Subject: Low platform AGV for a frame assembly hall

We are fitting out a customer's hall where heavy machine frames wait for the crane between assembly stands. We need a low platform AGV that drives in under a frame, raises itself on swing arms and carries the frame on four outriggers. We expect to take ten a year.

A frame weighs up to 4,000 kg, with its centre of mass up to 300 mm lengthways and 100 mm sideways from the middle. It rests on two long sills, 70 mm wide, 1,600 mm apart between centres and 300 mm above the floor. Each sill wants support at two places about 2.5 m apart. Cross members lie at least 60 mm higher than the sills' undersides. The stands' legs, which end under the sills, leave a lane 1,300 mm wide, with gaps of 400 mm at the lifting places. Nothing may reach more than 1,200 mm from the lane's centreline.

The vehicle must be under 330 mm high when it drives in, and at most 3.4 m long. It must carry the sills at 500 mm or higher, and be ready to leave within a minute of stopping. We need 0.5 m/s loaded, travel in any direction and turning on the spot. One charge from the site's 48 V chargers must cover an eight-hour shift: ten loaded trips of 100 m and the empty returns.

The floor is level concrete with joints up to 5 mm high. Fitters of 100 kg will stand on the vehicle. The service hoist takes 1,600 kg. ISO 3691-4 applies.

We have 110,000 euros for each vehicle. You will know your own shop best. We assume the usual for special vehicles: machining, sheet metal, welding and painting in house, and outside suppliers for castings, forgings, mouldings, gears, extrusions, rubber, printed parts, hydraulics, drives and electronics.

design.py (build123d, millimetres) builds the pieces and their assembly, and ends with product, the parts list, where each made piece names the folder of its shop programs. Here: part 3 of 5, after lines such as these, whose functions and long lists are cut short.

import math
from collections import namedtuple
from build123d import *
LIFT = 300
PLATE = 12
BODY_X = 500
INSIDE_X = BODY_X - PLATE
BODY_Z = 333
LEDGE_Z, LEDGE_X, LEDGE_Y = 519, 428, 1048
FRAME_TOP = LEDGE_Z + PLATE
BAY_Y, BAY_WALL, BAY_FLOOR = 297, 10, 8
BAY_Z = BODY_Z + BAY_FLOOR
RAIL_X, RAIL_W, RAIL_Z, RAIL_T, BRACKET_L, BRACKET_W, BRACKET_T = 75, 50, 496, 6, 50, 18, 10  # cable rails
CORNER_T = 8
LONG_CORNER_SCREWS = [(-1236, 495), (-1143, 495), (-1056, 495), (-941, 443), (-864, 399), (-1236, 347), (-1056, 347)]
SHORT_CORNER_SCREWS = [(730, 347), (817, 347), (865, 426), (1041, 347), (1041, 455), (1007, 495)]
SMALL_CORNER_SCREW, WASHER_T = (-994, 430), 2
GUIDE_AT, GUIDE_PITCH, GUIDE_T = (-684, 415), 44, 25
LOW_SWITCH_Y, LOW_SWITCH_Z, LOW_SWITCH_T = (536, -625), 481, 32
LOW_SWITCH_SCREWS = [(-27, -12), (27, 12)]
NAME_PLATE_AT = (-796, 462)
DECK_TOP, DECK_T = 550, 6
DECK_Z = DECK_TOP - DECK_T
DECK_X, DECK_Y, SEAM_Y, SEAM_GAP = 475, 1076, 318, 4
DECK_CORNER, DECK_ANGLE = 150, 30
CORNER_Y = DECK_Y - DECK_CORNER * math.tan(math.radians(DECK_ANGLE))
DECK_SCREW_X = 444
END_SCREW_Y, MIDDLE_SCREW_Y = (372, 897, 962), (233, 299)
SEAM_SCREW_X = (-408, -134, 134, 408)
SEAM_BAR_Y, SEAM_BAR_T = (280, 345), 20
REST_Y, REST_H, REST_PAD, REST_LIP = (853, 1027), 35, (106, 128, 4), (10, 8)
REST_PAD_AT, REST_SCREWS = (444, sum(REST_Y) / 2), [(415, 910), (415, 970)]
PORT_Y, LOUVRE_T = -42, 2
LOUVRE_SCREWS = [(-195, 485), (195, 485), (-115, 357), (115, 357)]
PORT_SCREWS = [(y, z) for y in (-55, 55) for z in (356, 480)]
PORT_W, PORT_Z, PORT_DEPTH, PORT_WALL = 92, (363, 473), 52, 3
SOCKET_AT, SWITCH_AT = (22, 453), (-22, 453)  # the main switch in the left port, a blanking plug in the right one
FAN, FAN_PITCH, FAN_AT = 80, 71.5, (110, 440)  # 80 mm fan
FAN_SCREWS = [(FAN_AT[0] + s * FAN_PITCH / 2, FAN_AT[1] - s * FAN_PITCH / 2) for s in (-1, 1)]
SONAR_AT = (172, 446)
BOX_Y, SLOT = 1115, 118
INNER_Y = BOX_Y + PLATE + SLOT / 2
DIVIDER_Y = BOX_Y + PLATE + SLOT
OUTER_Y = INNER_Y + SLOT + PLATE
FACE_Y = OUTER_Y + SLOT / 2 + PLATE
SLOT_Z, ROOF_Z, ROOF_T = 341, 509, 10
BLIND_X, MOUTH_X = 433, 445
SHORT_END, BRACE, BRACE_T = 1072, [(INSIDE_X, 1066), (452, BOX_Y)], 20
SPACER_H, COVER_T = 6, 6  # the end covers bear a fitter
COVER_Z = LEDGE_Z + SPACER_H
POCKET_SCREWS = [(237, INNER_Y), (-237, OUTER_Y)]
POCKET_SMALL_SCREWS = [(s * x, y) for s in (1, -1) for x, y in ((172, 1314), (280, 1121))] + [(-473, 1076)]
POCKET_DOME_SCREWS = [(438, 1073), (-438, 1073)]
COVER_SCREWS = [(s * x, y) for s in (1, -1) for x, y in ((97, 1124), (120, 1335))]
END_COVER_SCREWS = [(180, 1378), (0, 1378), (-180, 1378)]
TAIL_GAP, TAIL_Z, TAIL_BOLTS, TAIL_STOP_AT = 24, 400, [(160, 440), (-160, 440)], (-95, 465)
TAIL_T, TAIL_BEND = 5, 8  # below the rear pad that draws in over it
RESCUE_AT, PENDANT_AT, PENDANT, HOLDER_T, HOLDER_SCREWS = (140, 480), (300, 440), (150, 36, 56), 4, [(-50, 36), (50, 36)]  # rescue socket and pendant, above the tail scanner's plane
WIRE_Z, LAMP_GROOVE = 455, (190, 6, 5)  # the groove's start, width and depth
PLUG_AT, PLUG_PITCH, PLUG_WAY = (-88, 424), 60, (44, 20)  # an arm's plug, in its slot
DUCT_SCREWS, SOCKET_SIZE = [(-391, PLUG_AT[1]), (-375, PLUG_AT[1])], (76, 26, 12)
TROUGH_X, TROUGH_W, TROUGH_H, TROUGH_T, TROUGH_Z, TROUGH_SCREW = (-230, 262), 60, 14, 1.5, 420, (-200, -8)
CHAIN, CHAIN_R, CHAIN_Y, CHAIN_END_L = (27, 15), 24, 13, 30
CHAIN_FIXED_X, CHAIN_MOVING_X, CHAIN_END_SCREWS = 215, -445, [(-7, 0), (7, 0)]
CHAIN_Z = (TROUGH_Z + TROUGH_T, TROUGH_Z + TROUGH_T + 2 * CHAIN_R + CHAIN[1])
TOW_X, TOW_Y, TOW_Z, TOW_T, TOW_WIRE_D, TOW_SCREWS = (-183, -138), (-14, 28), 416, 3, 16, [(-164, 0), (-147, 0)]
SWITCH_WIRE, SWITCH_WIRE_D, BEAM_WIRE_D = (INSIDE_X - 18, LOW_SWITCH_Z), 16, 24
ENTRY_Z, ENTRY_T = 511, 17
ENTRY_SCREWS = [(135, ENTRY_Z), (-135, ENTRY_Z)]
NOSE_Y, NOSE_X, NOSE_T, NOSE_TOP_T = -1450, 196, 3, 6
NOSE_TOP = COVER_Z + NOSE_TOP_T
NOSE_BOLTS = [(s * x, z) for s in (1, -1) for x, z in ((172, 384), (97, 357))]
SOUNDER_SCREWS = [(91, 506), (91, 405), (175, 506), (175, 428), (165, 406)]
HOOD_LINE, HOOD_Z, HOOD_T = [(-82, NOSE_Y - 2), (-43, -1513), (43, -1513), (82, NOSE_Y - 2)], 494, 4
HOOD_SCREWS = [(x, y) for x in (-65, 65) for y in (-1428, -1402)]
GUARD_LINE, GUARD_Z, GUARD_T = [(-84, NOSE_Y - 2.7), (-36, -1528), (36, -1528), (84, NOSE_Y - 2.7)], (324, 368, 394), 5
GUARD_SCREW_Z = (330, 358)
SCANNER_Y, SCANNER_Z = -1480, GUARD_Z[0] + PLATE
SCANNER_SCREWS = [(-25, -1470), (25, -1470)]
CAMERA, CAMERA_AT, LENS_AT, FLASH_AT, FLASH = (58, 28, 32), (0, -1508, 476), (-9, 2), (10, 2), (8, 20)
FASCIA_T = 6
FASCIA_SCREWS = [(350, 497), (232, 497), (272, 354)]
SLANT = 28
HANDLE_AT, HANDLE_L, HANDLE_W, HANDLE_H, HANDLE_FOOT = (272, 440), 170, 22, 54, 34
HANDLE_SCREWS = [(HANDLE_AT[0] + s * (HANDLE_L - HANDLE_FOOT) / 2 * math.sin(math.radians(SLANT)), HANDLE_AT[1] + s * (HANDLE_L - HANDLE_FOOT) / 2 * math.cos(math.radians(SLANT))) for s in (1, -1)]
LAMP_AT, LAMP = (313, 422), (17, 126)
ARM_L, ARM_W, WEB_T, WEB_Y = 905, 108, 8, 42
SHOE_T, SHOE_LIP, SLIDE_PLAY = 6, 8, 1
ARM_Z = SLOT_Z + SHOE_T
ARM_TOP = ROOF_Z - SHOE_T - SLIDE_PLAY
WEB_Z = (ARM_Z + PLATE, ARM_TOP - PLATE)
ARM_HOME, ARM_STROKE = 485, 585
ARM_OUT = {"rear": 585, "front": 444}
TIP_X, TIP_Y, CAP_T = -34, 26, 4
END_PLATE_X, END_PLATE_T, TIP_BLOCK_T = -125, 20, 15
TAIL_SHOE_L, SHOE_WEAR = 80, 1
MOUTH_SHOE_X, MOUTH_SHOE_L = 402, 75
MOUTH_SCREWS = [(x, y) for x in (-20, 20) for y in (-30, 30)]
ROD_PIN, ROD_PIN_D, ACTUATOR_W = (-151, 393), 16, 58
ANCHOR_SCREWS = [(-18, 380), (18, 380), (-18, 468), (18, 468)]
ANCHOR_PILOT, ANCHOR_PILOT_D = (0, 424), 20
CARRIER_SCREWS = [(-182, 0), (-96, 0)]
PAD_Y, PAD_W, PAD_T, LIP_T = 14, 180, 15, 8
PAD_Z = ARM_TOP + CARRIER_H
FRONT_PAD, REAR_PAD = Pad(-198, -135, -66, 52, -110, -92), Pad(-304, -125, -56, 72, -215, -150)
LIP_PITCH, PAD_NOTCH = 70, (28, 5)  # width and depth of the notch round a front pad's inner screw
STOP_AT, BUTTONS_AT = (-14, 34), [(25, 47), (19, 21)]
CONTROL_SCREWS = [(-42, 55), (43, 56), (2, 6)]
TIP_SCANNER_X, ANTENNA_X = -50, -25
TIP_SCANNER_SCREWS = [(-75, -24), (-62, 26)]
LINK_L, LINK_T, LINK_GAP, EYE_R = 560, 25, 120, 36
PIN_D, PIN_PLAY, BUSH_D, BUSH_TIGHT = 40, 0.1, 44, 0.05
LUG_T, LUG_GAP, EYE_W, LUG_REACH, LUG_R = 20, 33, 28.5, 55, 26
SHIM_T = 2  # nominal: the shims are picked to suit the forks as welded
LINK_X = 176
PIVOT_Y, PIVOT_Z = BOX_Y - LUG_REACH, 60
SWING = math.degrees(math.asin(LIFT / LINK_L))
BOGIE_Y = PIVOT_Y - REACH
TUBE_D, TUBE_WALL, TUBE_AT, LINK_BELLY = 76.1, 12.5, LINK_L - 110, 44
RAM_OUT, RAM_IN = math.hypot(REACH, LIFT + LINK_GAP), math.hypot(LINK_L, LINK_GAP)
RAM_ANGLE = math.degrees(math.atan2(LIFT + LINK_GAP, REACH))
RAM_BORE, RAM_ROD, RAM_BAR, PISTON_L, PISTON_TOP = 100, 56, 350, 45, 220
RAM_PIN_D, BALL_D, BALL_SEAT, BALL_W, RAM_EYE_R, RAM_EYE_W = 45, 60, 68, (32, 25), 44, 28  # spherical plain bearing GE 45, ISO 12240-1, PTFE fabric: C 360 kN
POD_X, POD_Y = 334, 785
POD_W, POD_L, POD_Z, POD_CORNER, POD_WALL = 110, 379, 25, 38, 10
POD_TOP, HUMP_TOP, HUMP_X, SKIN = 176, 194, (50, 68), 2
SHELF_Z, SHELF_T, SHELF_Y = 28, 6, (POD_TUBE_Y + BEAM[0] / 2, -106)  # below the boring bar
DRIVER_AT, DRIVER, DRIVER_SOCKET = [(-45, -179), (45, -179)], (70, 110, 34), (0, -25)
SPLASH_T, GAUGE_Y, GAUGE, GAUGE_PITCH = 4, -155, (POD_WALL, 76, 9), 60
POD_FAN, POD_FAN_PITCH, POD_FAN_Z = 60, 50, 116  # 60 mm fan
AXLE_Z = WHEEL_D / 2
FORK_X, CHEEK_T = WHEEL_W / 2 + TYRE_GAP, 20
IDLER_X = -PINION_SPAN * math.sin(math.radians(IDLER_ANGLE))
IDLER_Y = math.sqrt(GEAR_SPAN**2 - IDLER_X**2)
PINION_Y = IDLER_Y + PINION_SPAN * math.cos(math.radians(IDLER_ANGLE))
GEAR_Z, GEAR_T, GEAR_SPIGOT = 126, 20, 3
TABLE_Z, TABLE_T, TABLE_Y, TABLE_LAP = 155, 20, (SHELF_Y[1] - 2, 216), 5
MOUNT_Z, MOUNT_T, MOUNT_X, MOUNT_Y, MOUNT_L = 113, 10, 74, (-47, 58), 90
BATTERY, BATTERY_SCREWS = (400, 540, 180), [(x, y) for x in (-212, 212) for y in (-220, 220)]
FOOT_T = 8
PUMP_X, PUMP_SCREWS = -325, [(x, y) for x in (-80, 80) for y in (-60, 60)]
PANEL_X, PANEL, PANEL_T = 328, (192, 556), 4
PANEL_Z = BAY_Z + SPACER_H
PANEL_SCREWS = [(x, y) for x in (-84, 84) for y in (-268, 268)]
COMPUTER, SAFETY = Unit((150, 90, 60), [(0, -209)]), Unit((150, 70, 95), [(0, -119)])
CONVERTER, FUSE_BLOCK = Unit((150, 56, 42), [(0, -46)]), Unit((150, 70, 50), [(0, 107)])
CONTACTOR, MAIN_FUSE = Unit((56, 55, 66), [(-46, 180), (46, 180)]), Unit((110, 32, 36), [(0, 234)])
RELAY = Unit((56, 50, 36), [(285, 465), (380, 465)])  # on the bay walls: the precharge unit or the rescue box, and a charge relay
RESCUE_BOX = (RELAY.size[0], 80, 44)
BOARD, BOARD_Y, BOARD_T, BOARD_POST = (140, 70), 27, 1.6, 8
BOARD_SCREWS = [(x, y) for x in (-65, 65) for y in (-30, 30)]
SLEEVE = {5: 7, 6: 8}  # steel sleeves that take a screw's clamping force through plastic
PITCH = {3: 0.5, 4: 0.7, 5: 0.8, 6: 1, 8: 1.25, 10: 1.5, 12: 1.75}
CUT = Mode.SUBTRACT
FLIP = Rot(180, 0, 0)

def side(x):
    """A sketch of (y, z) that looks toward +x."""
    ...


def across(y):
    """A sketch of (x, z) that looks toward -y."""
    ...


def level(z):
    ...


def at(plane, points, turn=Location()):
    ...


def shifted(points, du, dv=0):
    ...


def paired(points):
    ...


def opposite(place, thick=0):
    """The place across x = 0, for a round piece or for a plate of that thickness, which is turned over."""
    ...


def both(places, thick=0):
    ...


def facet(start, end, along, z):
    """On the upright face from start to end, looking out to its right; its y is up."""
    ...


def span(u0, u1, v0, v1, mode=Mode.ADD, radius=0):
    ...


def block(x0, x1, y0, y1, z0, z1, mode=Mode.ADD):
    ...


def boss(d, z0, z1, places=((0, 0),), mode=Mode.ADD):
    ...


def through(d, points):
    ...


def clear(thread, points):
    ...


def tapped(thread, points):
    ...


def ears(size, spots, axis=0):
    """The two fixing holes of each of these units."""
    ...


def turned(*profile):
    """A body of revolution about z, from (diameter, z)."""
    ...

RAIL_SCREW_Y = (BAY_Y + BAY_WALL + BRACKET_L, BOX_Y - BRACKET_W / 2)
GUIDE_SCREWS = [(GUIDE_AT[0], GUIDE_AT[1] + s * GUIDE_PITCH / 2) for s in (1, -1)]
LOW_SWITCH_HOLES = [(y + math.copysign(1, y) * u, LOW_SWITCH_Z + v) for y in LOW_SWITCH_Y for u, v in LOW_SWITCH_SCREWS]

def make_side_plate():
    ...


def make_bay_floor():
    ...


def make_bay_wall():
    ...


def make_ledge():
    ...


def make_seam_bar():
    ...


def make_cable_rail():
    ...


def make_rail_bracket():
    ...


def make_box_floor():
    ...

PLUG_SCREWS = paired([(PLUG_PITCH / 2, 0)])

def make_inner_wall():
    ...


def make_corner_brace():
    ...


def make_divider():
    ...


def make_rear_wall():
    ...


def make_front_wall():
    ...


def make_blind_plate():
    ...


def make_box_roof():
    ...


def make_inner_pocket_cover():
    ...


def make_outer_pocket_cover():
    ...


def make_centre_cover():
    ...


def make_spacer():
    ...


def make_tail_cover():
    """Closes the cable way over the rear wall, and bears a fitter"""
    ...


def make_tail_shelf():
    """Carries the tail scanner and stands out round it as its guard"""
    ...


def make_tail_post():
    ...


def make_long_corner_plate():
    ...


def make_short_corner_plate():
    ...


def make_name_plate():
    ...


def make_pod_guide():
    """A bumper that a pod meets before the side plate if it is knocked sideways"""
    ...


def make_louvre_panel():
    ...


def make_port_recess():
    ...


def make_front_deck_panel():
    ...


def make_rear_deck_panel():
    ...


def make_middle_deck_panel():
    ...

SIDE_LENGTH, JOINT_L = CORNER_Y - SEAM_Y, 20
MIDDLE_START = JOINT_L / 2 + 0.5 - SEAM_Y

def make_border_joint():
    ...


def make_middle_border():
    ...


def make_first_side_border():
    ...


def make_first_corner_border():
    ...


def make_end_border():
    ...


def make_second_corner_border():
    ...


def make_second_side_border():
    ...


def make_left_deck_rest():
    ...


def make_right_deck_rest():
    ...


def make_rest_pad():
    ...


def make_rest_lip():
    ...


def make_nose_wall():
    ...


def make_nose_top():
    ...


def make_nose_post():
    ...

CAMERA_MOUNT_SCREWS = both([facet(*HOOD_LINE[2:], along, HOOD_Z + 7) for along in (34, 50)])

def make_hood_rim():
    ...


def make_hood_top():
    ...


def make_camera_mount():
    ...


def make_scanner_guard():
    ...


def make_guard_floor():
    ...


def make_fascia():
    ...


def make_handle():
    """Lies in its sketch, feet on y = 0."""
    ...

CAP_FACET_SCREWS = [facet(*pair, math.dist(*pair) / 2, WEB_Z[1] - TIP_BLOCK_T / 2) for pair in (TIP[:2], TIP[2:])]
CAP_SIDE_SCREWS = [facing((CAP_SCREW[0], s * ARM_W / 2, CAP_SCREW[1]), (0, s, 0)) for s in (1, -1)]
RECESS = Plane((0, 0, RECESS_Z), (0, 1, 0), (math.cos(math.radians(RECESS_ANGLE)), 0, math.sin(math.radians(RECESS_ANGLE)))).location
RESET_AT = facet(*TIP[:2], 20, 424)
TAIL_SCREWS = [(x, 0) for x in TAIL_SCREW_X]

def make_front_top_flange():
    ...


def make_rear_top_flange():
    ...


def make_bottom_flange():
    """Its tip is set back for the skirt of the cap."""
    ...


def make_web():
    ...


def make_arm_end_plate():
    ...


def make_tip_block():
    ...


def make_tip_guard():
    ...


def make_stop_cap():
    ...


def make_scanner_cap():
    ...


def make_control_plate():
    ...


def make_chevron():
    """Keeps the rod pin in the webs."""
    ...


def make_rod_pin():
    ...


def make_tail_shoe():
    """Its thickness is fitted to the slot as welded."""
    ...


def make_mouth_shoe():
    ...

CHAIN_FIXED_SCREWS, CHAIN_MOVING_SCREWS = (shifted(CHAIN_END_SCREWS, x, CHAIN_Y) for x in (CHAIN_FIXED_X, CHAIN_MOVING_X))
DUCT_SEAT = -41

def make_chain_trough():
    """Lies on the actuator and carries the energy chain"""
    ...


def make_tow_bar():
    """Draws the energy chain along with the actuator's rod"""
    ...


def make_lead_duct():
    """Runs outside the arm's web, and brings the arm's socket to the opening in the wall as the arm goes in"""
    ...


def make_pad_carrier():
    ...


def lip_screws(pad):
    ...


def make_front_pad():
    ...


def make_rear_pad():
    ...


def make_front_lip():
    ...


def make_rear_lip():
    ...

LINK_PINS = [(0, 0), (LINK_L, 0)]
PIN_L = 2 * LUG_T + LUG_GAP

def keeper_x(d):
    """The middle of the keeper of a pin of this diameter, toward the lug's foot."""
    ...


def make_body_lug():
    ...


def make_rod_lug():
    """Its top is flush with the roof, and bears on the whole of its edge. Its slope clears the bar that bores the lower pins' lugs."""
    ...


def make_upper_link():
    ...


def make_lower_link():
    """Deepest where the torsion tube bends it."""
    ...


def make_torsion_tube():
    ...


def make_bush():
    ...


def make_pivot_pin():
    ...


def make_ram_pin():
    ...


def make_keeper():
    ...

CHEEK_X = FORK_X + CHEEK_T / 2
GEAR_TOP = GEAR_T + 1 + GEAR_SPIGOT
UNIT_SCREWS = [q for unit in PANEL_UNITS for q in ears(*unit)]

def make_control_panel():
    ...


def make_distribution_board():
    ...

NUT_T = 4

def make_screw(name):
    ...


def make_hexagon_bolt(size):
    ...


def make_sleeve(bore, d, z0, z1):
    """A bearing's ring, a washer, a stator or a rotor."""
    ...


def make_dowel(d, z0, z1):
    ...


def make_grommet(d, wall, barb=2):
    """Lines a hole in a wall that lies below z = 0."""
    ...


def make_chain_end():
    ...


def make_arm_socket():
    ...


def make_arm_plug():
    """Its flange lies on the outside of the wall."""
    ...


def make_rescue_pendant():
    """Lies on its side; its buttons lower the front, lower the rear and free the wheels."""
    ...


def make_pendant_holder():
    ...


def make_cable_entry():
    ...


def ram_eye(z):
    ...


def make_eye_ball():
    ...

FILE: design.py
def make_eye_race():
    with BuildPart() as p:
        Cylinder(BALL_SEAT / 2, BALL_W[1])
        Sphere(BALL_D / 2 + 0.03, mode=CUT)
    return p.part


def make_cylinder_barrel():
    """Along z from its pin, with the load-holding valve on its side."""
    with BuildPart() as p:
        ram_eye(0)
        turned((0, 60), (95, 60), (125, 85), (125, 250), (90, 262), (0, 262))
        block(-98, -55, -22, 22, 100, 170)
        boss(RAM_BORE, PISTON_TOP - PISTON_L - (RAM_OUT - RAM_IN), PISTON_TOP, mode=CUT)
        boss(RAM_ROD + 0.1, PISTON_TOP, 262, mode=CUT)
    return p.part


def make_cylinder_rod():
    with BuildPart() as p:
        ram_eye(RAM_OUT)
        turned((0, PISTON_TOP - PISTON_L), (RAM_BORE - 0.1, PISTON_TOP - PISTON_L), (RAM_BORE - 0.1, PISTON_TOP), (RAM_ROD, PISTON_TOP), (RAM_ROD, RAM_OUT - 60), (0, RAM_OUT - 60))
    return p.part


ACTUATOR_FRONT, ACTUATOR_GUIDE = 290, 20
ACTUATOR_AXIS = [side(0) * Pos(0, ROD_PIN[1])]
ACTUATOR_PISTON = ACTUATOR_FRONT - ACTUATOR_GUIDE - ARM_STROKE - ARM_HOME
ANCHOR_MOUTHS = at(side(-BLIND_X), ANCHOR_SCREWS, FLIP)
DUCT_MOUTHS, TROUGH_MOUTHS, TOW_MOUTHS = at(across(-ACTUATOR_W / 2), DUCT_SCREWS), at(level(TROUGH_Z), [TROUGH_SCREW, *CHAIN_FIXED_SCREWS]), at(level(TOW_Z), TOW_SCREWS)


def make_actuator_case():
    """From the middle of the vehicle; its motor lies over the screw's tube."""
    with BuildPart() as p:
        with BuildSketch(Plane(side(-BLIND_X))):
            span(-ACTUATOR_W / 2, ACTUATOR_W / 2, 364, 484, radius=10)
        extrude(amount=70)
        boss(50, -BLIND_X + 70, ACTUATOR_FRONT, ACTUATOR_AXIS)
        boss(56, -BLIND_X + 70, -240, [side(0) * Pos(0, WIRE_Z)])
        for x in (TROUGH_SCREW[0], CHAIN_FIXED_X):
            block(x - 15, x + 15, -22, 22, ROD_PIN[1], TROUGH_Z)
        with Locations(side(-BLIND_X) * Pos(*ANCHOR_PILOT) * FLIP):
            Cylinder(ANCHOR_PILOT_D / 2, 4, align=(Align.CENTER, Align.CENTER, Align.MIN))
            with Locations(level(4)):
                Cone(ANCHOR_PILOT_D / 2, ANCHOR_PILOT_D / 2 - 4, 7, align=(Align.CENTER, Align.CENTER, Align.MIN))
        boss(40, ARM_HOME + ACTUATOR_PISTON - 30, ACTUATOR_FRONT - ACTUATOR_GUIDE, ACTUATOR_AXIS, CUT)
        boss(30.1, 0, ACTUATOR_FRONT, ACTUATOR_AXIS, CUT)
        boss(6, -12, 0, ANCHOR_MOUTHS, CUT)
        boss(4, -10, 0, DUCT_MOUTHS, CUT)
        boss(4, -7, 0, TROUGH_MOUTHS, CUT)
    return p.part


def make_actuator_rod():
    with BuildPart() as p:
        boss(39.9, ACTUATOR_PISTON - 30, ACTUATOR_PISTON, ACTUATOR_AXIS)
        boss(30, ACTUATOR_PISTON, ROD_PIN[0] + 18, ACTUATOR_AXIS)
        block(TOW_X[0], ROD_PIN[0] + 18, -15, 15, ROD_PIN[1] - 15, TOW_Z)
        boss(4, -9, 0, TOW_MOUTHS, CUT)
        boss(ROD_PIN_D + 0.1, -20, 20, at(across(0), [ROD_PIN]), CUT)
    return p.part


def make_unit(size, axis=0, fins=0):
    """An electrical unit on a base with two ears; fins on top, or two rows of terminals."""
    w, d, h = size
    with BuildPart() as p:
        with BuildSketch():
            RectangleRounded(w + 28 * (1 - axis), d + 28 * axis, 3)
        extrude(amount=3)
        block(-w / 2, w / 2, -d / 2, d / 2, 0, h)
        if fins:
            with Locations((0, 0, h)), GridLocations(w / (fins + 1), 0, fins, 1):
                Box(w / (fins + 1) / 2, d, 16, mode=CUT)
        else:
            for s in (1, -1):
                block(-w / 2, w / 2, s * d / 2, s * (d / 2 - 9), h - 12, h, CUT)
        clear(4, ears(size, [(0, 0)], axis))
    return p.part

def make_servo_driver():
    with BuildPart() as p:
        add(make_unit(DRIVER, 1))
        boss(16, DRIVER[2], DRIVER[2] + 7.5, [DRIVER_SOCKET])
    return p.part


def make_battery():
    w, d, h = BATTERY
    with BuildPart() as p:
        with BuildSketch():
            RectangleRounded(w, d, 12)
        extrude(amount=h)
        block(-w / 2 - 24, w / 2 + 24, 30 - d / 2, d / 2 - 30, 0, FOOT_T)
        block(w / 2, w / 2 + 28, 110, 190, 115, 150)  # plug
        block(-w / 2, w / 2, -d / 2, -d / 2 + 45, h - 40, h, CUT)
        block(-w / 2, w / 2, d / 2, d / 2 - 45, h - 40, h, CUT)
        clear(8, BATTERY_SCREWS)
    return p.part


def make_power_pack():
    """Motor, manifold with two proportional valves, and tank, along y."""
    shaft = [across(0) * Pos(0, 80)]
    with BuildPart() as p:
        block(-92, 92, -75, 75, 0, FOOT_T)
        block(-62, 62, -45, 45, FOOT_T, 140)
        boss(114, 45, 235, shaft)
        with BuildSketch(Plane(across(45))):
            span(-66, 66, 12, 142, radius=18)
        extrude(amount=-200)
        boss(34, 140, 178, [(-32, 0), (32, 0)])
        boss(36, 142, 156, [(-30, 205)])
        clear(8, PUMP_SCREWS)
    return p.part


SCANNER_MOUTHS = [*at(level(0), shifted(SCANNER_SCREWS, 0, -SCANNER_Y), FLIP), across(GUARD_LINE[1][1] + GUARD_T - SCANNER_Y) * Pos(0, GUARD_SCREW_Z[1] - SCANNER_Z)]


def make_nose_scanner():
    with BuildPart() as p:
        turned((0, 0), (76, 0), (76, 50), (70, 56), (52, 56), (66, 86), (70, 88), (70, 108), (62, 112), (0, 112))
        block(-42, 42, 0, 62, 0, 52)
        block(-30, 30, 24, 62, 0, 108)
        block(-10, 10, GUARD_LINE[1][1] + GUARD_T - SCANNER_Y, 0, 10, 30)
        boss(5, -10, 0, SCANNER_MOUTHS, CUT)
    return p.part


TIP_SCANNER_MOUTHS = at(level(0), shifted(TIP_SCANNER_SCREWS, -TIP_SCANNER_X))


def make_tip_scanner():
    """Hangs head down."""
    with BuildPart() as p:
        turned((0, 0), (72, 0), (72, -68), (56, -70), (68, -90), (70, -92), (70, -100), (64, -102), (0, -102))
        block(-42, 0, -36, 36, -68, 0)
        boss(5, -10, 0, TIP_SCANNER_MOUTHS, CUT)
    return p.part


def make_camera():
    w, d, h = CAMERA
    with BuildPart() as p:
        with BuildSketch():
            RectangleRounded(w, h, 3)
        extrude(amount=-d)
        boss(18, -6, 0, [LENS_AT], CUT)
        with Locations(FLASH_AT):
            add(make_camera_window(), mode=CUT)
    return p.part


def make_camera_window():
    with BuildPart() as p:
        with BuildSketch():
            RectangleRounded(*FLASH, 2)
        extrude(amount=-2)
    return p.part


def make_sounder():
    with BuildPart() as p:
        block(84, 182, 398, 513, 0, 26)
        tapped(4, SOUNDER_SCREWS)
    return p.part


def make_lamp():
    with BuildPart() as p:
        Box(*LAMP, FASCIA_T + 1, align=(Align.CENTER, Align.CENTER, Align.MIN))
    return p.part


def make_fan(size, holes, hole_d):
    with BuildPart() as p:
        with BuildSketch():
            RectangleRounded(size, size, 4)
            Circle(size / 2 - 2, mode=CUT)
            Circle(17)
            with PolarLocations(size / 4 + 7, 7):
                Rectangle(size / 2 - 14, 9, rotation=25)
        extrude(amount=25)
        through(hole_d, holes)
    return p.part


def make_panel_device(head, height, thread, depth, hollow=0):
    """A switch, socket or sensor: a head on the panel and a threaded barrel through it."""
    with BuildPart() as p:
        turned((0, -depth), (thread, -depth), (thread, 0), (head, 0), (head, 0.7 * height), (0.8 * head, height), (0, height))
        if hollow:
            boss(hollow, height / 2, height, mode=CUT)
    return p.part


def make_main_switch():
    """Its body lies behind the panel."""
    with BuildPart() as p:
        turned((0, -47), (40, -47), (40, -PORT_WALL), (22, -PORT_WALL), (22, 9), (0, 9))
        block(-2, 2, -5, 5, -3, 9, CUT)
    return p.part


def make_switch_key():
    with BuildPart() as p:
        block(-1.98, 1.98, -4.98, 4.98, -3, 9)
        with BuildSketch(Plane.XY.offset(9)):
            SlotOverall(30, 9, rotation=90)
        extrude(amount=22)
    return p.part


def make_ring_nut(thread):
    return make_sleeve(thread, thread + 5, 0, NUT_T)


def make_stop_body():
    with BuildPart() as p:
        turned((0, -22), (16, -22), (16, 0), (46, 0), (46, 3), (24, 10), (0, 10))
    return p.part


def make_stop_mushroom():
    with BuildPart() as p:
        turned((0, 10), (17, 10), (17, 16), (28, 18), (28, 25), (22, 29), (0, 30))
    return p.part


def make_antenna():
    with BuildPart() as p:
        turned((0, -PLATE), (12, -PLATE), (12, 0), (34, 0), (33, 14), (25, 42), (20, 45), (0, 45))
    return p.part


def make_low_switch():
    with BuildPart() as p:
        with BuildSketch():
            RectangleRounded(76, 42, 4)
        extrude(amount=LOW_SWITCH_T)
        tapped(6, LOW_SWITCH_SCREWS)
    return p.part


# ---- Where the assemblies stand, and which body each rides on

Frame = namedtuple("Frame", "key body place hand", defaults=[1])
Copy = namedtuple("Copy", "name frame shape")
END = {"rear": Location(), "front": Rot(0, 0, 180)}
CORNERS = {"rear left": ("rear", 1), "rear right": ("rear", -1), "front right": ("front", 1), "front left": ("front", -1)}
BODY = [Frame("", "body", Location())]
ENDS = [Frame(end, "body", place) for end, place in END.items()]
REAR, FRONT = ENDS[:1], ENDS[1:]
PODS = [Frame(key, f"{end} bogie", END[end] * Pos(s * POD_X, POD_Y), s) for key, (end, s) in CORNERS.items()]
MODULES = [f._replace(hand=1) for f in PODS]
SLOTS = [Frame(key, "body", END[end] * (Pos(0, INNER_Y) if s > 0 else Pos(0, OUTER_Y) * Rot(0, 0, 180))) for key, (end, s) in CORNERS.items()]
ARMS = [Frame(f.key, f"{f.key} arm", f.place * Pos(ARM_HOME + ARM_OUT[CORNERS[f.key][0]], 0)) for f in SLOTS]
REAR_ARMS, FRONT_ARMS = ARMS[:2], ARMS[2:]


def riding(frames, body):
    return [f._replace(body=f"{f.key} {body}") for f in frames]


BOGIES, SWINGS, BARRELS, RODS = (riding(ENDS, body) for body in ("bogie", "swing arm", "barrel", "rod"))
LINKS = [Frame(key, f"{key} link", END[end], s) for key, (end, s) in CORNERS.items()]
TURRETS, IDLERS, PINIONS, WHEELS, ROTORS = (riding(MODULES, body) for body in ("turret", "idler", "pinion", "wheel", "rotor"))

AXLE = side(-FORK_X) * Pos(0, AXLE_Z)
GEARMOTOR = Pos(0, PINION_Y, MOUNT_Z)
IDLER, WHEEL_PLUG = Pos(IDLER_X, IDLER_Y), Pos(-CHEEK_X, 0, GEAR_Z)
POD_FAN_FACE = across(SHELF_Y[1]) * Pos(0, POD_FAN_Z)
RAM = Pos(0, BOGIE_Y, PIVOT_Z) * Rot(RAM_ANGLE - 90, 0, 0)
LOWER_LINK, UPPER_LINK = (side(0) * Pos(BOGIE_Y, z) * Rot(0, 0, SWING) for z in (PIVOT_Z, PIVOT_Z + LINK_GAP))
LUG_X = [x - LUG_T / 2 + s * (LUG_GAP + LUG_T) / 2 for x in (LINK_X, -LINK_X) for s in (1, -1)]
RAM_LUG_X = [LUG_GAP / 2, -LUG_GAP / 2 - LUG_T]
HANDLE = Plane((HANDLE_AT[0], -FACE_Y - FASCIA_T, HANDLE_AT[1]), (math.sin(math.radians(SLANT)), 0, math.cos(math.radians(SLANT))), (math.cos(math.radians(SLANT)), 0, -math.sin(math.radians(SLANT)))).location * level(-HANDLE_W / 2)
CAMERA_FACE = across(CAMERA_AT[1]) * Pos(CAMERA_AT[0], CAMERA_AT[2])
PANEL_TOP = Pos(PANEL_X, 0, PANEL_Z + PANEL_T)
CONTROLS = RECESS * level(SKIN)
RAIL_SCREWS = paired([(RAIL_X, y) for y in RAIL_SCREW_Y])
SONARS = shifted(paired([SONAR_AT]), PORT_Y)
SOCKET, SWITCH = at(side(BODY_X + LOUVRE_T + PORT_WALL - PORT_DEPTH), shifted([SOCKET_AT, SWITCH_AT], PORT_Y))
ARM_PLUG = across(-SLOT / 2) * Pos(*PLUG_AT)
TAIL_STOP = across(FACE_Y + TAIL_GAP + TAIL_T) * Pos(*TAIL_STOP_AT) * FLIP
RESCUE_SOCKET, HOLDER = across(FACE_Y + TAIL_GAP + TAIL_T) * Pos(*RESCUE_AT) * FLIP, Pos(PENDANT_AT[0], FACE_Y, PENDANT_AT[1])
PENDANT_PLACE = HOLDER * Pos(0, HOLDER_T + 1 + PENDANT[1] / 2)
BAY_FACE, SLIP_Z = across(BAY_Y), GEAR_Z + GEAR_TOP
LOAD_SENSOR = Pos(POD_W - POD_WALL / 2, GAUGE_Y, TABLE_Z)


def pins(y, z, way, ram_z):
    """The four pins of one end of the links, then the cylinder's; way is where their lugs point."""
    inboard = LINK_X - PIN_L / 2
    places = [((s * inboard, y, z + dz), -s) for s in (1, -1) for dz in (0, LINK_GAP)] + [((PIN_L / 2, y, ram_z), 1)]
    return [Plane(origin, (0, way, 0), (out, 0, 0)).location for origin, out in places]


(*BOGIE_PINS, BARREL_PIN), (*BODY_PINS, ROD_EYE_PIN) = pins(BOGIE_Y, PIVOT_Z, 1, PIVOT_Z), pins(PIVOT_Y, PIVOT_Z + LIFT, -1, PIVOT_Z + LIFT + LINK_GAP)
BARREL_EYE, ROD_EYE = (q * level(-PIN_L / 2) for q in (BARREL_PIN, ROD_EYE_PIN))
BOGIE_KEEPERS, BODY_KEEPERS = ([*(q * Pos(keeper_x(PIN_D), 0) for q in links), ram * Pos(keeper_x(RAM_PIN_D), 0)] for links, ram in ((BOGIE_PINS, BARREL_PIN), (BODY_PINS, ROD_EYE_PIN)))
SHIMS = [level(-LUG_T - SHIM_T), level(LUG_T - PIN_L)]
COPIES, BOUGHT_SCREWS = {}, {}


def fit(name, piece, frames, *places, thick=0):
    """Copies of a piece at these places of each frame; a frame of the other hand takes them across."""
    known, shapes = COPIES.setdefault(name, []), []
    for frame in frames:
        for place in places or [Location()]:
            shapes.append(frame.place * (place if frame.hand > 0 else opposite(place, thick)) * piece)
            known.append(Copy(f"{name}-{len(known) + 1}", frame, shapes[-1]))
    return shapes


def screws(name, size, frames, places, finish="zinc steel"):
    BOUGHT_SCREWS[name] = {"bought": size, "finish": finish}
    return fit(name, (make_hexagon_bolt if size.startswith("ISO4017") else make_screw)(size), frames, *places)


def copies(name, key=""):
    return [c for c in COPIES[name] if c.frame.key.startswith(key)]


def one(name, key=""):
    return copies(name, key)[0].name


def point(frame, *xyz):
    return [round(v, 3) for v in (frame.place * Pos(xyz[0] * frame.hand, *xyz[1:])).position]


def heading(frame, *way):
    return [round(a - b, 4) for a, b in zip((frame.place * Pos(way[0] * frame.hand, *way[1:])).position, frame.place.position)]


def joined(how, name, *others):
    """A join wherever a copy of the first piece meets a copy of another on the same body."""
    pairs = [(a, b) for other in others for a in COPIES[name] for b in COPIES[other] if a.frame.body == b.frame.body]
    return [[a.name, b.name, how] for a, b in pairs if a.shape.distance_to(b.shape) < 0.8]


def steps(key, *items):
    """Steps of assembly from (piece, way, travel); a way of None is the copy's own axis, a second travel is along z, and "@" marks a group."""
    out = []
    for name, way, travel in items:
        if name.startswith("@"):
            out += [{"put": [f"@{f.key} {name[1:]}"], "from": heading(f, *way[1]), "travel": travel} for f in way[0] if f.key.startswith(key)]
            continue
        by_way = {}
        for c in (c for n in name.split(" + ") for c in copies(n, key)):
            own = Frame("", "", c.shape.location)
            by_way.setdefault(tuple(heading(c.frame, *way) if way else heading(own, 0, 0, 1)), []).append(c.name)
        for w, names in by_way.items():
            out.append({"put": names, **({"path": [[v * travel[0] for v in w], [0, 0, travel[1]]]} if isinstance(travel, tuple) else {"from": list(w), "travel": travel})})
    return out


def groups(name, frames, *items):
    return [{"group": f"{f.key} {name}", "steps": steps(f.key, *items)} for f in frames]


def threads(d, depth, mouths):
    return [{"male": False, "d": d, "pitch": PITCH[d], "from": list(q.position), "to": list((q * level(-depth)).position)} for q in mouths]


if __name__ == "__main__":
    assembly = Compound(children=[
        *fit("Bay floor", make_bay_floor(), BODY, level(BODY_Z)),  # Bay floor
        *fit("Bay wall", make_bay_wall(), ENDS, across(BAY_Y + BAY_WALL)),  # Bay wall
        *fit("Side plate", make_side_plate(), ENDS, side(INSIDE_X)),  # Side plate
        *fit("Ledge", make_ledge(), ENDS, level(LEDGE_Z)),  # Ledge
        *fit("Seam bar", make_seam_bar(), ENDS, level(DECK_Z - SEAM_BAR_T)),  # Seam bar
        *fit("Rail bracket", make_rail_bracket(), ENDS, *both([Pos(RAIL_X, y, RAIL_Z - BRACKET_T) * Rot(0, 0, turn) for y, turn in zip(RAIL_SCREW_Y, (90, 180))], BRACKET_T)),  # Rail bracket
        *fit("Cable rail", make_cable_rail(), ENDS, *at(level(RAIL_Z), paired([(RAIL_X, 0)]))),  # Cable rail
        *screws("Rail screw", "ISO7380 M6x16", ENDS, at(level(RAIL_Z - BRACKET_T), RAIL_SCREWS, FLIP)),  # Rail screw
        *fit("Box floor", make_box_floor(), ENDS, level(SLOT_Z - PLATE)),  # Box floor
        *fit("Inner wall", make_inner_wall(), ENDS, across(BOX_Y + PLATE)),  # Inner wall
        *fit("Corner brace", make_corner_brace(), ENDS, facet(*BRACE, 0, 0) * level(-BRACE_T)),  # Corner brace
        *fit("Divider", make_divider(), ENDS, across(DIVIDER_Y + PLATE)),  # Divider
        *fit("Rear wall", make_rear_wall(), REAR, across(FACE_Y)),  # Rear wall
        *fit("Tail shelf", make_tail_shelf(), REAR, level(SLOT_Z)),  # Tail shelf
        *fit("Front wall", make_front_wall(), FRONT, across(FACE_Y)),  # Front wall
        *fit("Blind plate", make_blind_plate(), SLOTS, side(-BLIND_X - PLATE)),  # Blind plate
        *fit("Box roof", make_box_roof(), ENDS, level(ROOF_Z)),  # Box roof
        *fit("Body lug", make_body_lug(), ENDS, *(side(x) * Pos(PIVOT_Y, PIVOT_Z + LIFT + LINK_GAP / 2) * Rot(0, 0, 180) for x in LUG_X)),  # Body lug
        *fit("Rod lug", make_rod_lug(), ENDS, *(side(x) * Pos(PIVOT_Y, PIVOT_Z + LIFT + LINK_GAP) * Rot(0, 0, 180) for x in RAM_LUG_X)),  # Rod lug
        *fit("Long corner plate", make_long_corner_plate(), ENDS, side(BODY_X)),  # Long corner plate
        *fit("Short corner plate", make_short_corner_plate(), ENDS, side(BODY_X)),  # Short corner plate
        *fit("Corner washer", make_sleeve(10.5, 20, 0, WASHER_T), ENDS, *at(side(BODY_X + CORNER_T), LONG_CORNER_SCREWS + SHORT_CORNER_SCREWS), *at(side(BODY_X), GUIDE_SCREWS)),  # Corner washer
        *screws("Corner screw", "ISO7380 M10x22", ENDS, at(side(BODY_X + CORNER_T + WASHER_T), LONG_CORNER_SCREWS + SHORT_CORNER_SCREWS)),  # Corner screw
        *screws("Small corner screw", "ISO7380 M5x16", ENDS, at(side(BODY_X + CORNER_T), [SMALL_CORNER_SCREW])),  # Small corner screw
        *fit("Name plate", make_name_plate(), ENDS, side(BODY_X) * Pos(*NAME_PLATE_AT)),  # Name plate
        *fit("Pod guide", make_pod_guide(), ENDS, side(INSIDE_X - GUIDE_T) * Pos(*GUIDE_AT)),  # Pod guide
        *screws("Guide screw", "ISO7380 M10x35", ENDS, at(side(BODY_X + WASHER_T), GUIDE_SCREWS)),  # Guide screw
        *fit("Low switch", make_low_switch(), ENDS, side(INSIDE_X - LOW_SWITCH_T) * Pos(LOW_SWITCH_Y[0], LOW_SWITCH_Z), side(INSIDE_X) * Pos(LOW_SWITCH_Y[1], LOW_SWITCH_Z) * Rot(0, 180, 0)),  # Low switch
        *screws("Switch screw", "ISO7380 M6x25", ENDS, at(side(BODY_X), LOW_SWITCH_HOLES)),  # Switch screw
        *fit("Louvre panel", make_louvre_panel(), ENDS, side(BODY_X) * Pos(PORT_Y, 0)),  # Louvre panel
        *screws("Louvre screw", "ISO7380 M6x12", ENDS, at(side(BODY_X + LOUVRE_T), shifted(LOUVRE_SCREWS, PORT_Y))),  # Louvre screw
        *fit("Fan", make_fan(FAN, shifted(FAN_SCREWS, -FAN_AT[0], -FAN_AT[1]), 4), ENDS, *(side(BODY_X - 25) * Pos(PORT_Y + s * FAN_AT[0], FAN_AT[1]) * Rot(0, 0, 45 - 45 * s) for s in (1, -1))),  # Fan
        *screws("Fan screw", "ISO7380 M4x12", ENDS, at(side(BODY_X + LOUVRE_T), shifted(paired(FAN_SCREWS), PORT_Y))),  # Fan screw
        *fit("Sonar", make_panel_device(32, 5, 18, 36, 16), ENDS, *at(side(BODY_X + LOUVRE_T), SONARS)),  # Sonar
        *fit("Sonar nut", make_ring_nut(18), ENDS, *at(side(BODY_X), SONARS, FLIP)),  # Sonar nut
        *fit("Port recess", make_port_recess(), ENDS, side(BODY_X + LOUVRE_T) * Pos(PORT_Y, 0)),  # Port recess
        *fit("Service socket", make_panel_device(28, 14, 22, 18, 18), ENDS, SOCKET),  # Service socket
        *fit("Socket nut", make_ring_nut(22), ENDS, SOCKET * level(-PORT_WALL) * FLIP),  # Socket nut
        *fit("Main switch", make_main_switch(), REAR, SWITCH),  # Main switch
        *fit("Main switch nut", make_ring_nut(22), REAR, SWITCH),  # Main switch nut
        *fit("Switch key", make_switch_key(), REAR, SWITCH),  # Switch key
        *fit("Blanking plug", make_panel_device(28, 3, 22, 10), FRONT, SWITCH),  # Blanking plug
        *fit("Blanking nut", make_ring_nut(22), FRONT, SWITCH * level(-PORT_WALL) * FLIP),  # Blanking nut
        *screws("Port screw", "ISO7380 M5x16", ENDS, at(side(BODY_X + LOUVRE_T + PORT_WALL), shifted(PORT_SCREWS, PORT_Y))),  # Port screw
        *fit("Port sleeve", make_sleeve(5.3, SLEEVE[5], 0, PORT_WALL), ENDS, *at(side(BODY_X + LOUVRE_T), shifted(PORT_SCREWS, PORT_Y))),  # Port sleeve
        *fit("Cable entry", make_cable_entry(), ENDS, across(BAY_Y + BAY_WALL + ENTRY_T)),  # Cable entry
        *screws("Entry screw", "ISO7380 M5x25", ENDS, at(across(BAY_Y + BAY_WALL + ENTRY_T), ENTRY_SCREWS, FLIP)),  # Entry screw
        *fit("Bay grommet", make_grommet(SWITCH_WIRE_D, BAY_WALL), ENDS, *at(across(BAY_Y), paired([SWITCH_WIRE]))),  # Bay grommet
        *fit("Inner pocket cover", make_inner_pocket_cover(), ENDS, level(LEDGE_Z)),  # Inner pocket cover
        *fit("Outer pocket cover", make_outer_pocket_cover(), ENDS, level(LEDGE_Z)),  # Outer pocket cover
        *screws("Pocket screw", "ISO10642 M8x20", ENDS, at(level(FRAME_TOP), POCKET_SCREWS)),  # Pocket screw
        *screws("Small pocket screw", "ISO10642 M6x20", ENDS, at(level(FRAME_TOP), POCKET_SMALL_SCREWS)),  # Small pocket screw
        *fit("Dome washer", make_sleeve(10.5, 20, 0, WASHER_T), ENDS, *at(level(FRAME_TOP), POCKET_DOME_SCREWS)),  # Dome washer
        *screws("Dome screw", "ISO7380 M10x22", ENDS, at(level(FRAME_TOP + WASHER_T), POCKET_DOME_SCREWS)),  # Dome screw
        *fit("Cover spacer", make_spacer(), ENDS, *at(level(LEDGE_Z), COVER_SCREWS + END_COVER_SCREWS)),  # Cover spacer
        *fit("Centre cover", make_centre_cover(), ENDS, level(COVER_Z)),  # Centre cover
        *fit("Tail cover", make_tail_cover(), REAR),  # Tail cover
        *fit("Tail post", make_tail_post(), REAR, *at(across(FACE_Y), TAIL_BOLTS, FLIP)),  # Tail post
        *screws("Tail screw", "ISO7380 M6x40", REAR, at(across(FACE_Y + TAIL_GAP + TAIL_T), TAIL_BOLTS, FLIP)),  # Tail screw
        *fit("Tail stop button", make_stop_body(), REAR, TAIL_STOP),  # Tail stop button
        *fit("Tail stop mushroom", make_stop_mushroom(), REAR, TAIL_STOP),  # Tail stop mushroom
        *fit("Tail stop nut", make_ring_nut(16), REAR, TAIL_STOP * level(-TAIL_T) * FLIP),  # Tail stop nut
        *fit("Rescue socket", make_panel_device(28, 14, 22, 18), REAR, RESCUE_SOCKET),  # Rescue socket
        *fit("Rescue nut", make_ring_nut(22), REAR, RESCUE_SOCKET * level(-TAIL_T) * FLIP),  # Rescue nut
        *fit("Pendant holder", make_pendant_holder(), REAR, HOLDER),  # Pendant holder
        *screws("Holder screw", "ISO10642 M5x12", REAR, at(HOLDER * across(HOLDER_T), HOLDER_SCREWS, FLIP)),  # Holder screw
        *fit("Rescue pendant", make_rescue_pendant(), REAR, PENDANT_PLACE),  # Rescue pendant
        *fit("Tail scanner", make_nose_scanner(), REAR, Pos(0, -SCANNER_Y, SLOT_Z + PLATE) * Rot(0, 0, 180)),  # Tail scanner
        *screws("Tail scanner screw", "ISO7380 M5x20", REAR, at(level(SLOT_Z), [(x, -y) for x, y in SCANNER_SCREWS], FLIP)),  # Tail scanner screw
        *screws("Centre cover screw", "ISO7380 M6x20", ENDS, at(level(COVER_Z + COVER_T), COVER_SCREWS), "blackened steel"),  # Centre cover screw
        *screws("End cover screw", "ISO10642 M6x20", REAR, at(level(COVER_Z + TAIL_T), END_COVER_SCREWS)),  # End cover screw
        *screws("End cover screw", "ISO10642 M6x20", FRONT, at(level(NOSE_TOP), END_COVER_SCREWS)),  # End cover screw
        *fit("Middle border", make_middle_border(), ENDS, Pos(-DECK_X, MIDDLE_START, FRAME_TOP) * Rot(0, 0, 90)),  # Middle border
        *fit("Border joint", make_border_joint(), ENDS, Pos(DECK_X, SEAM_Y + JOINT_L / 2, FRAME_TOP) * Rot(0, 0, -90)),  # Border joint
        *fit("First side border", make_first_side_border(), ENDS, Pos(-DECK_X, SEAM_Y, FRAME_TOP) * Rot(0, 0, 90)),  # First side border
        *fit("First corner border", make_first_corner_border(), ENDS, Pos(-DECK_X, CORNER_Y, FRAME_TOP) * Rot(0, 0, DECK_ANGLE)),  # First corner border
        *fit("End border", make_end_border(), ENDS, Pos(DECK_CORNER - DECK_X, DECK_Y, FRAME_TOP)),  # End border
        *fit("Second corner border", make_second_corner_border(), ENDS, Pos(DECK_X - DECK_CORNER, DECK_Y, FRAME_TOP) * Rot(0, 0, -DECK_ANGLE)),  # Second corner border
        *fit("Second side border", make_second_side_border(), ENDS, Pos(DECK_X, CORNER_Y, FRAME_TOP) * Rot(0, 0, -90)),  # Second side border
        *fit("Front deck panel", make_front_deck_panel(), FRONT, level(DECK_Z)),  # Front deck panel
        *fit("Middle deck panel", make_middle_deck_panel(), BODY, level(DECK_Z)),  # Middle deck panel
        *fit("Rear deck panel", make_rear_deck_panel(), REAR, level(DECK_Z)),  # Rear deck panel
        *screws("Deck screw", "ISO10642 M8x30", ENDS, at(level(DECK_TOP), paired([(DECK_SCREW_X, y) for y in END_SCREW_Y + MIDDLE_SCREW_Y]))),  # Deck screw
        *screws("Seam screw", "ISO10642 M8x20", ENDS, at(level(DECK_TOP), [(x, MIDDLE_SCREW_Y[1]) for x in SEAM_SCREW_X])),  # Seam screw
        *fit("Left deck rest", make_left_deck_rest(), REAR, level(DECK_TOP)),  # Left deck rest
        *fit("Right deck rest", make_right_deck_rest(), REAR, level(DECK_TOP)),  # Right deck rest
        *screws("Rest screw", "ISO10642 M5x40", REAR, at(level(DECK_TOP + REST_H), paired(REST_SCREWS))),  # Rest screw
        *fit("Rest pad", make_rest_pad(), REAR, *both([Pos(*REST_PAD_AT, DECK_TOP + REST_H)], REST_PAD[2])),  # Rest pad
        *fit("Rest lip", make_rest_lip(), REAR, *at(level(DECK_TOP + REST_H + REST_PAD[2]), paired(shifted([(0, s * (REST_PAD[1] - REST_LIP[0]) / 2) for s in (1, -1)], *REST_PAD_AT)))),  # Rest lip
        *fit("Nose wall", make_nose_wall(), BODY),  # Nose wall
        *fit("Nose top", make_nose_top(), BODY, level(COVER_Z)),  # Nose top
        *fit("Scanner guard", make_scanner_guard(), BODY),  # Scanner guard
        *fit("Guard floor", make_guard_floor(), BODY, level(GUARD_Z[0])),  # Guard floor
        *fit("Nose post", make_nose_post(), BODY, *at(across(-FACE_Y), NOSE_BOLTS)),  # Nose post
        *screws("Nose screw", "ISO7380 M6x70", BODY, at(across(NOSE_Y), NOSE_BOLTS)),  # Nose screw
        *fit("Nose scanner", make_nose_scanner(), BODY, Pos(0, SCANNER_Y, SCANNER_Z)),  # Nose scanner
        *screws("Scanner screw", "ISO7380 M5x20", BODY, at(level(GUARD_Z[0]), SCANNER_SCREWS, FLIP)),  # Scanner screw
        *screws("Guard screw", "ISO7380 M5x12", BODY, at(across(GUARD_LINE[1][1]), [(0, z) for z in GUARD_SCREW_Z])),  # Guard screw
        *fit("Sounder", make_sounder(), BODY, *both([across(NOSE_Y + NOSE_T + 26)], 26)),  # Sounder
        *screws("Sounder screw", "ISO7380 M4x12", BODY, at(across(NOSE_Y), paired(SOUNDER_SCREWS))),  # Sounder screw
        *fit("Hood rim", make_hood_rim(), BODY),  # Hood rim
        *fit("Hood top", make_hood_top(), BODY, level(NOSE_TOP)),  # Hood top
        *screws("Hood screw", "ISO10642 M4x8", BODY, at(level(NOSE_TOP + HOOD_T), HOOD_SCREWS)),  # Hood screw
        *fit("Camera mount", make_camera_mount(), BODY),  # Camera mount
        *screws("Camera screw", "TAPPING 3.5x13", BODY, CAMERA_MOUNT_SCREWS),  # Camera screw
        *fit("Camera", make_camera(), BODY, CAMERA_FACE),  # Camera
        *fit("Camera lens", make_dowel(18, -6, 1), BODY, CAMERA_FACE * Pos(*LENS_AT)),  # Camera lens
        *fit("Camera window", make_camera_window(), BODY, CAMERA_FACE * Pos(*FLASH_AT)),  # Camera window
        *fit("Fascia", make_fascia(), BODY, *both([across(-FACE_Y)], FASCIA_T)),  # Fascia
        *screws("Fascia screw", "ISO7380 M6x16", BODY, at(across(-FACE_Y - FASCIA_T), paired(FASCIA_SCREWS))),  # Fascia screw
        *fit("Handle", make_handle(), BODY, *both([HANDLE], HANDLE_W)),  # Handle
        *screws("Handle screw", "ISO7380 M8x20", BODY, at(across(-FACE_Y), paired(HANDLE_SCREWS), FLIP)),  # Handle screw
        *fit("Lamp", make_lamp(), BODY, *both([across(-FACE_Y) * Pos(*LAMP_AT) * Rot(0, 0, -SLANT)])),  # Lamp
        *fit("Battery", make_battery(), BODY, level(BAY_Z)),  # Battery
        *fit("Power pack", make_power_pack(), BODY, Pos(PUMP_X, 0, BAY_Z)),  # Power pack
        *screws("Bay screw", "ISO4762 M8x16", BODY, at(level(BAY_Z + FOOT_T), BATTERY_SCREWS + shifted(PUMP_SCREWS, PUMP_X))),  # Bay screw
        *fit("Panel spacer", make_spacer(), BODY, *at(level(BAY_Z), shifted(PANEL_SCREWS, PANEL_X))),  # Panel spacer
        *fit("Control panel", make_control_panel(), BODY, Pos(PANEL_X, 0, PANEL_Z)),  # Control panel
        *screws("Panel screw", "ISO7380 M6x16", BODY, at(PANEL_TOP, PANEL_SCREWS)),  # Panel screw
        *fit("Vehicle computer", make_unit(COMPUTER.size, fins=11), BODY, *at(PANEL_TOP, COMPUTER.spots)),  # Vehicle computer
        *fit("Safety controller", make_unit(SAFETY.size), BODY, *at(PANEL_TOP, SAFETY.spots)),  # Safety controller
        *fit("Converter", make_unit(CONVERTER.size, fins=9), BODY, *at(PANEL_TOP, CONVERTER.spots)),  # Converter
        *fit("Fuse block", make_unit(FUSE_BLOCK.size), BODY, *at(PANEL_TOP, FUSE_BLOCK.spots)),  # Fuse block
        *fit("Contactor", make_unit(CONTACTOR.size), BODY, *at(PANEL_TOP, CONTACTOR.spots)),  # Contactor
        *fit("Main fuse", make_unit(MAIN_FUSE.size), BODY, *at(PANEL_TOP, MAIN_FUSE.spots)),  # Main fuse
        *screws("Unit screw", "ISO4762 M4x8", BODY, at(PANEL_TOP * level(3), UNIT_SCREWS)),  # Unit screw
        *fit("Precharge unit", make_unit(RELAY.size), REAR, BAY_FACE * Pos(*RELAY.spots[0])),  # Precharge unit

        *fit("Rescue box", make_unit(RESCUE_BOX), FRONT, BAY_FACE * Pos(*RELAY.spots[0])),  # Rescue box
        *fit("Charge relay", make_unit(RELAY.size), ENDS, BAY_FACE * Pos(*RELAY.spots[1])),  # Charge relay
        *screws("Relay screw", "ISO4762 M4x10", ENDS, at(BAY_FACE * level(3), ears(*RELAY))),  # Relay screw
        *fit("Board post", make_sleeve(3.2, 6, 0, BOARD_POST), BODY, *at(PANEL_TOP, shifted(BOARD_SCREWS, 0, BOARD_Y))),  # Board post
        *fit("Distribution board", make_distribution_board(), BODY, PANEL_TOP * Pos(0, BOARD_Y, BOARD_POST)),  # Distribution board
        *screws("Board screw", "ISO4762 M3x14", BODY, at(PANEL_TOP * level(BOARD_POST + BOARD_T), shifted(BOARD_SCREWS, 0, BOARD_Y))),  # Board screw
        *fit("Bottom flange", make_bottom_flange(), ARMS, level(ARM_Z)),  # Bottom flange
        *fit("Web", make_web(), ARMS, across(WEB_Y), across(WEB_T - WEB_Y)),  # Web
        *fit("Arm end plate", make_arm_end_plate(), ARMS, side(END_PLATE_X)),  # Arm end plate
        *fit("Tip block", make_tip_block(), ARMS, level(WEB_Z[1] - TIP_BLOCK_T)),  # Tip block
        *fit("Front top flange", make_front_top_flange(), FRONT_ARMS, level(WEB_Z[1])),  # Front top flange
        *fit("Rear top flange", make_rear_top_flange(), REAR_ARMS, level(WEB_Z[1])),  # Rear top flange
        *fit("Tip guard", make_tip_guard(), REAR_ARMS, level(WEB_Z[0])),  # Tip guard
        *fit("Tail shoe", make_tail_shoe(), ARMS, level(ARM_TOP), level(ARM_Z) * FLIP),  # Tail shoe
        *screws("Tail shoe screw", "ISO10642 M5x16", ARMS, at(level(ARM_TOP + SHOE_T - SHOE_WEAR), TAIL_SCREWS) + at(level(SLOT_Z + SHOE_WEAR), TAIL_SCREWS, FLIP)),  # Tail shoe screw
        *fit("Mouth shoe", make_mouth_shoe(), SLOTS, Pos(MOUTH_SHOE_X, 0, SLOT_Z)),  # Mouth shoe
        *screws("Mouth shoe screw", "ISO7380 M4x16", SLOTS, at(level(SLOT_Z - PLATE), shifted(MOUTH_SCREWS, MOUTH_SHOE_X), FLIP)),  # Mouth shoe screw
        *fit("Actuator case", make_actuator_case(), SLOTS),  # Actuator case
        *fit("Actuator rod", make_actuator_rod(), ARMS),  # Actuator rod
        *screws("Anchor screw", "ISO4762 M6x20", SLOTS, at(side(-BLIND_X - PLATE), ANCHOR_SCREWS, FLIP)),  # Anchor screw
        *fit("Chain trough", make_chain_trough(), SLOTS),  # Chain trough
        *screws("Trough screw", "ISO7380 M4x6", SLOTS, at(level(CHAIN_Z[0]), [TROUGH_SCREW])),  # Trough screw
        *fit("Chain fixed end", make_chain_end(), SLOTS, Pos(CHAIN_FIXED_X, CHAIN_Y, CHAIN_Z[0])),  # Chain fixed end
        *screws("Fixed end screw", "ISO7380 M4x10", SLOTS, at(level(CHAIN_Z[0] + 3), CHAIN_FIXED_SCREWS)),  # Fixed end screw
        *fit("Tow bar", make_tow_bar(), ARMS),  # Tow bar
        *fit("Tow bar grommet", make_grommet(TOW_WIRE_D, TOW_T, 0.7), ARMS, side(TOW_X[0] + TOW_T) * Pos(0, WIRE_Z)),  # Tow bar grommet
        *screws("Tow bar screw", "ISO7380 M4x10", ARMS, at(level(TOW_Z + TOW_T), TOW_SCREWS)),  # Tow bar screw
        *fit("Chain moving end", make_chain_end(), ARMS, Pos(CHAIN_MOVING_X, CHAIN_Y, CHAIN_Z[1]) * FLIP),  # Chain moving end
        *screws("Moving end screw", "ISO7380 M4x6", ARMS, at(level(CHAIN_Z[1] - 3), CHAIN_MOVING_SCREWS, FLIP)),  # Moving end screw
        *fit("Lead duct", make_lead_duct(), SLOTS),  # Lead duct
        *screws("Duct screw", "ISO7380 M4x20", SLOTS, at(across(DUCT_SEAT), DUCT_SCREWS)),  # Duct screw
        *fit("Arm socket", make_arm_socket(), SLOTS, ARM_PLUG),  # Arm socket
        *fit("Arm plug", make_arm_plug(), SLOTS, ARM_PLUG),  # Arm plug
        *screws("Plug screw", "ISO4762 M4x25", SLOTS, at(ARM_PLUG * level(PLATE + 4), PLUG_SCREWS)),  # Plug screw
        *fit("Rod pin", make_rod_pin(), ARMS, across(WEB_Y) * Pos(*ROD_PIN)),  # Rod pin
        *fit("Leading chevron", make_chevron(), ARMS, across(WEB_Y + SKIN)),  # Leading chevron
        *fit("Trailing chevron", make_chevron(), ARMS, across(-WEB_Y)),  # Trailing chevron
        *screws("Chevron screw", "ISO7380 M8x16", ARMS, at(across(-WEB_Y - SKIN), [ROD_PIN]) + at(across(WEB_Y + SKIN), [ROD_PIN], FLIP)),  # Chevron screw
        *fit("Stop cap", make_stop_cap(), FRONT_ARMS),  # Stop cap
        *fit("Control plate", make_control_plate(), FRONT_ARMS, RECESS),  # Control plate
        *screws("Control screw", "TAPPING 2.9x9.5", FRONT_ARMS, at(CONTROLS, CONTROL_SCREWS)),  # Control screw
        *fit("Stop button", make_stop_body(), FRONT_ARMS, CONTROLS * Pos(*STOP_AT)),  # Stop button
        *fit("Stop mushroom", make_stop_mushroom(), FRONT_ARMS, CONTROLS * Pos(*STOP_AT)),  # Stop mushroom
        *fit("Push button", make_panel_device(22, 14, 16, 22), FRONT_ARMS, *at(CONTROLS, BUTTONS_AT)),  # Push button
        *fit("Button nut", make_ring_nut(16), FRONT_ARMS, *at(RECESS * level(-CAP_T), [STOP_AT, *BUTTONS_AT], FLIP)),  # Button nut
        *fit("Scanner cap", make_scanner_cap(), REAR_ARMS),  # Scanner cap
        *fit("Reset button", make_panel_device(20, 10, 12, 11), REAR_ARMS, RESET_AT),  # Reset button
        *fit("Reset nut", make_ring_nut(12), REAR_ARMS, RESET_AT * level(-CAP_T) * FLIP),  # Reset nut
        *fit("Tip scanner", make_tip_scanner(), REAR_ARMS, Pos(TIP_SCANNER_X, 0, WEB_Z[1] - TIP_BLOCK_T)),  # Tip scanner
        *screws("Tip scanner screw", "ISO10642 M5x35", REAR_ARMS, at(level(ARM_TOP), TIP_SCANNER_SCREWS)),  # Tip scanner screw
        *fit("Antenna", make_antenna(), REAR_ARMS, Pos(ANTENNA_X, 0, ARM_TOP)),  # Antenna
        *fit("Cap sleeve", make_sleeve(6.4, SLEEVE[6], -CAP_T, 0), ARMS, *CAP_SIDE_SCREWS),  # Cap sleeve
        *fit("Cap nose sleeve", make_sleeve(5.3, SLEEVE[5], -CAP_T, 0), ARMS, *CAP_FACET_SCREWS),  # Cap nose sleeve
        *screws("Cap screw", "ISO7380 M6x12", ARMS, CAP_SIDE_SCREWS),  # Cap screw
        *screws("Cap nose screw", "ISO7380 M5x10", ARMS, CAP_FACET_SCREWS),  # Cap nose screw
        *fit("Pad carrier", make_pad_carrier(), ARMS, level(ARM_TOP)),  # Pad carrier
        *fit("Front pad", make_front_pad(), FRONT_ARMS, level(PAD_Z)),  # Front pad
        *fit("Rear pad", make_rear_pad(), REAR_ARMS, level(PAD_Z)),  # Rear pad
        *screws("Pad screw", "ISO10642 M10x60", REAR_ARMS, at(level(PAD_Z + PAD_T), CARRIER_SCREWS)),  # Pad screw
        *screws("Pad screw", "ISO10642 M10x60", FRONT_ARMS, at(level(PAD_Z + PAD_T), CARRIER_SCREWS[1:])),  # Pad screw
        *screws("Notch screw", "ISO10642 M10x55", FRONT_ARMS, at(level(PAD_Z + PAD_T - PAD_NOTCH[1]), CARRIER_SCREWS[:1])),  # Notch screw
        *fit("Front lip", make_front_lip(), FRONT_ARMS, level(PAD_Z + PAD_T)),  # Front lip
        *fit("Rear lip", make_rear_lip(), REAR_ARMS, level(PAD_Z + PAD_T)),  # Rear lip
        *screws("Lip screw", "ISO10642 M8x20", FRONT_ARMS, at(level(PAD_Z + PAD_T + LIP_T), lip_screws(FRONT_PAD))),  # Lip screw
        *screws("Lip screw", "ISO10642 M8x20", REAR_ARMS, at(level(PAD_Z + PAD_T + LIP_T), lip_screws(REAR_PAD))),  # Lip screw
        *fit("Lower link", make_lower_link(), SWINGS, *(LOWER_LINK * level(x - LINK_T / 2) for x in (LINK_X, -LINK_X))),  # Lower link
        *fit("Torsion tube", make_torsion_tube(), SWINGS, LOWER_LINK * Pos(TUBE_AT, 0)),  # Torsion tube
        *fit("Lower bush", make_bush(), SWINGS, *at(LOWER_LINK * level(LINK_X), LINK_PINS), *at(LOWER_LINK * level(-LINK_X), LINK_PINS, FLIP)),  # Lower bush
        *fit("Upper link", make_upper_link(), LINKS, UPPER_LINK * level(LINK_X - LINK_T / 2), thick=LINK_T),  # Upper link
        *fit("Upper bush", make_bush(), LINKS, *at(UPPER_LINK * level(LINK_X), LINK_PINS)),  # Upper bush
        *fit("Cylinder barrel", make_cylinder_barrel(), BARRELS, RAM),  # Cylinder barrel
        *fit("Cylinder rod", make_cylinder_rod(), RODS, RAM),  # Cylinder rod
        *fit("Barrel eye race", make_eye_race(), BARRELS, BARREL_EYE),  # Barrel eye race
        *fit("Barrel eye ball", make_eye_ball(), BOGIES, BARREL_EYE),  # Barrel eye ball
        *fit("Rod eye race", make_eye_race(), RODS, ROD_EYE),  # Rod eye race
        *fit("Rod eye ball", make_eye_ball(), ENDS, ROD_EYE),  # Rod eye ball
        *fit("Barrel pin", make_ram_pin(), BOGIES, BARREL_PIN),  # Barrel pin
        *fit("Rod eye pin", make_ram_pin(), ENDS, ROD_EYE_PIN),  # Rod eye pin
        *fit("Body pin", make_pivot_pin(), ENDS, *BODY_PINS),  # Body pin
        *fit("Body keeper", make_keeper(), ENDS, *BODY_KEEPERS),  # Body keeper
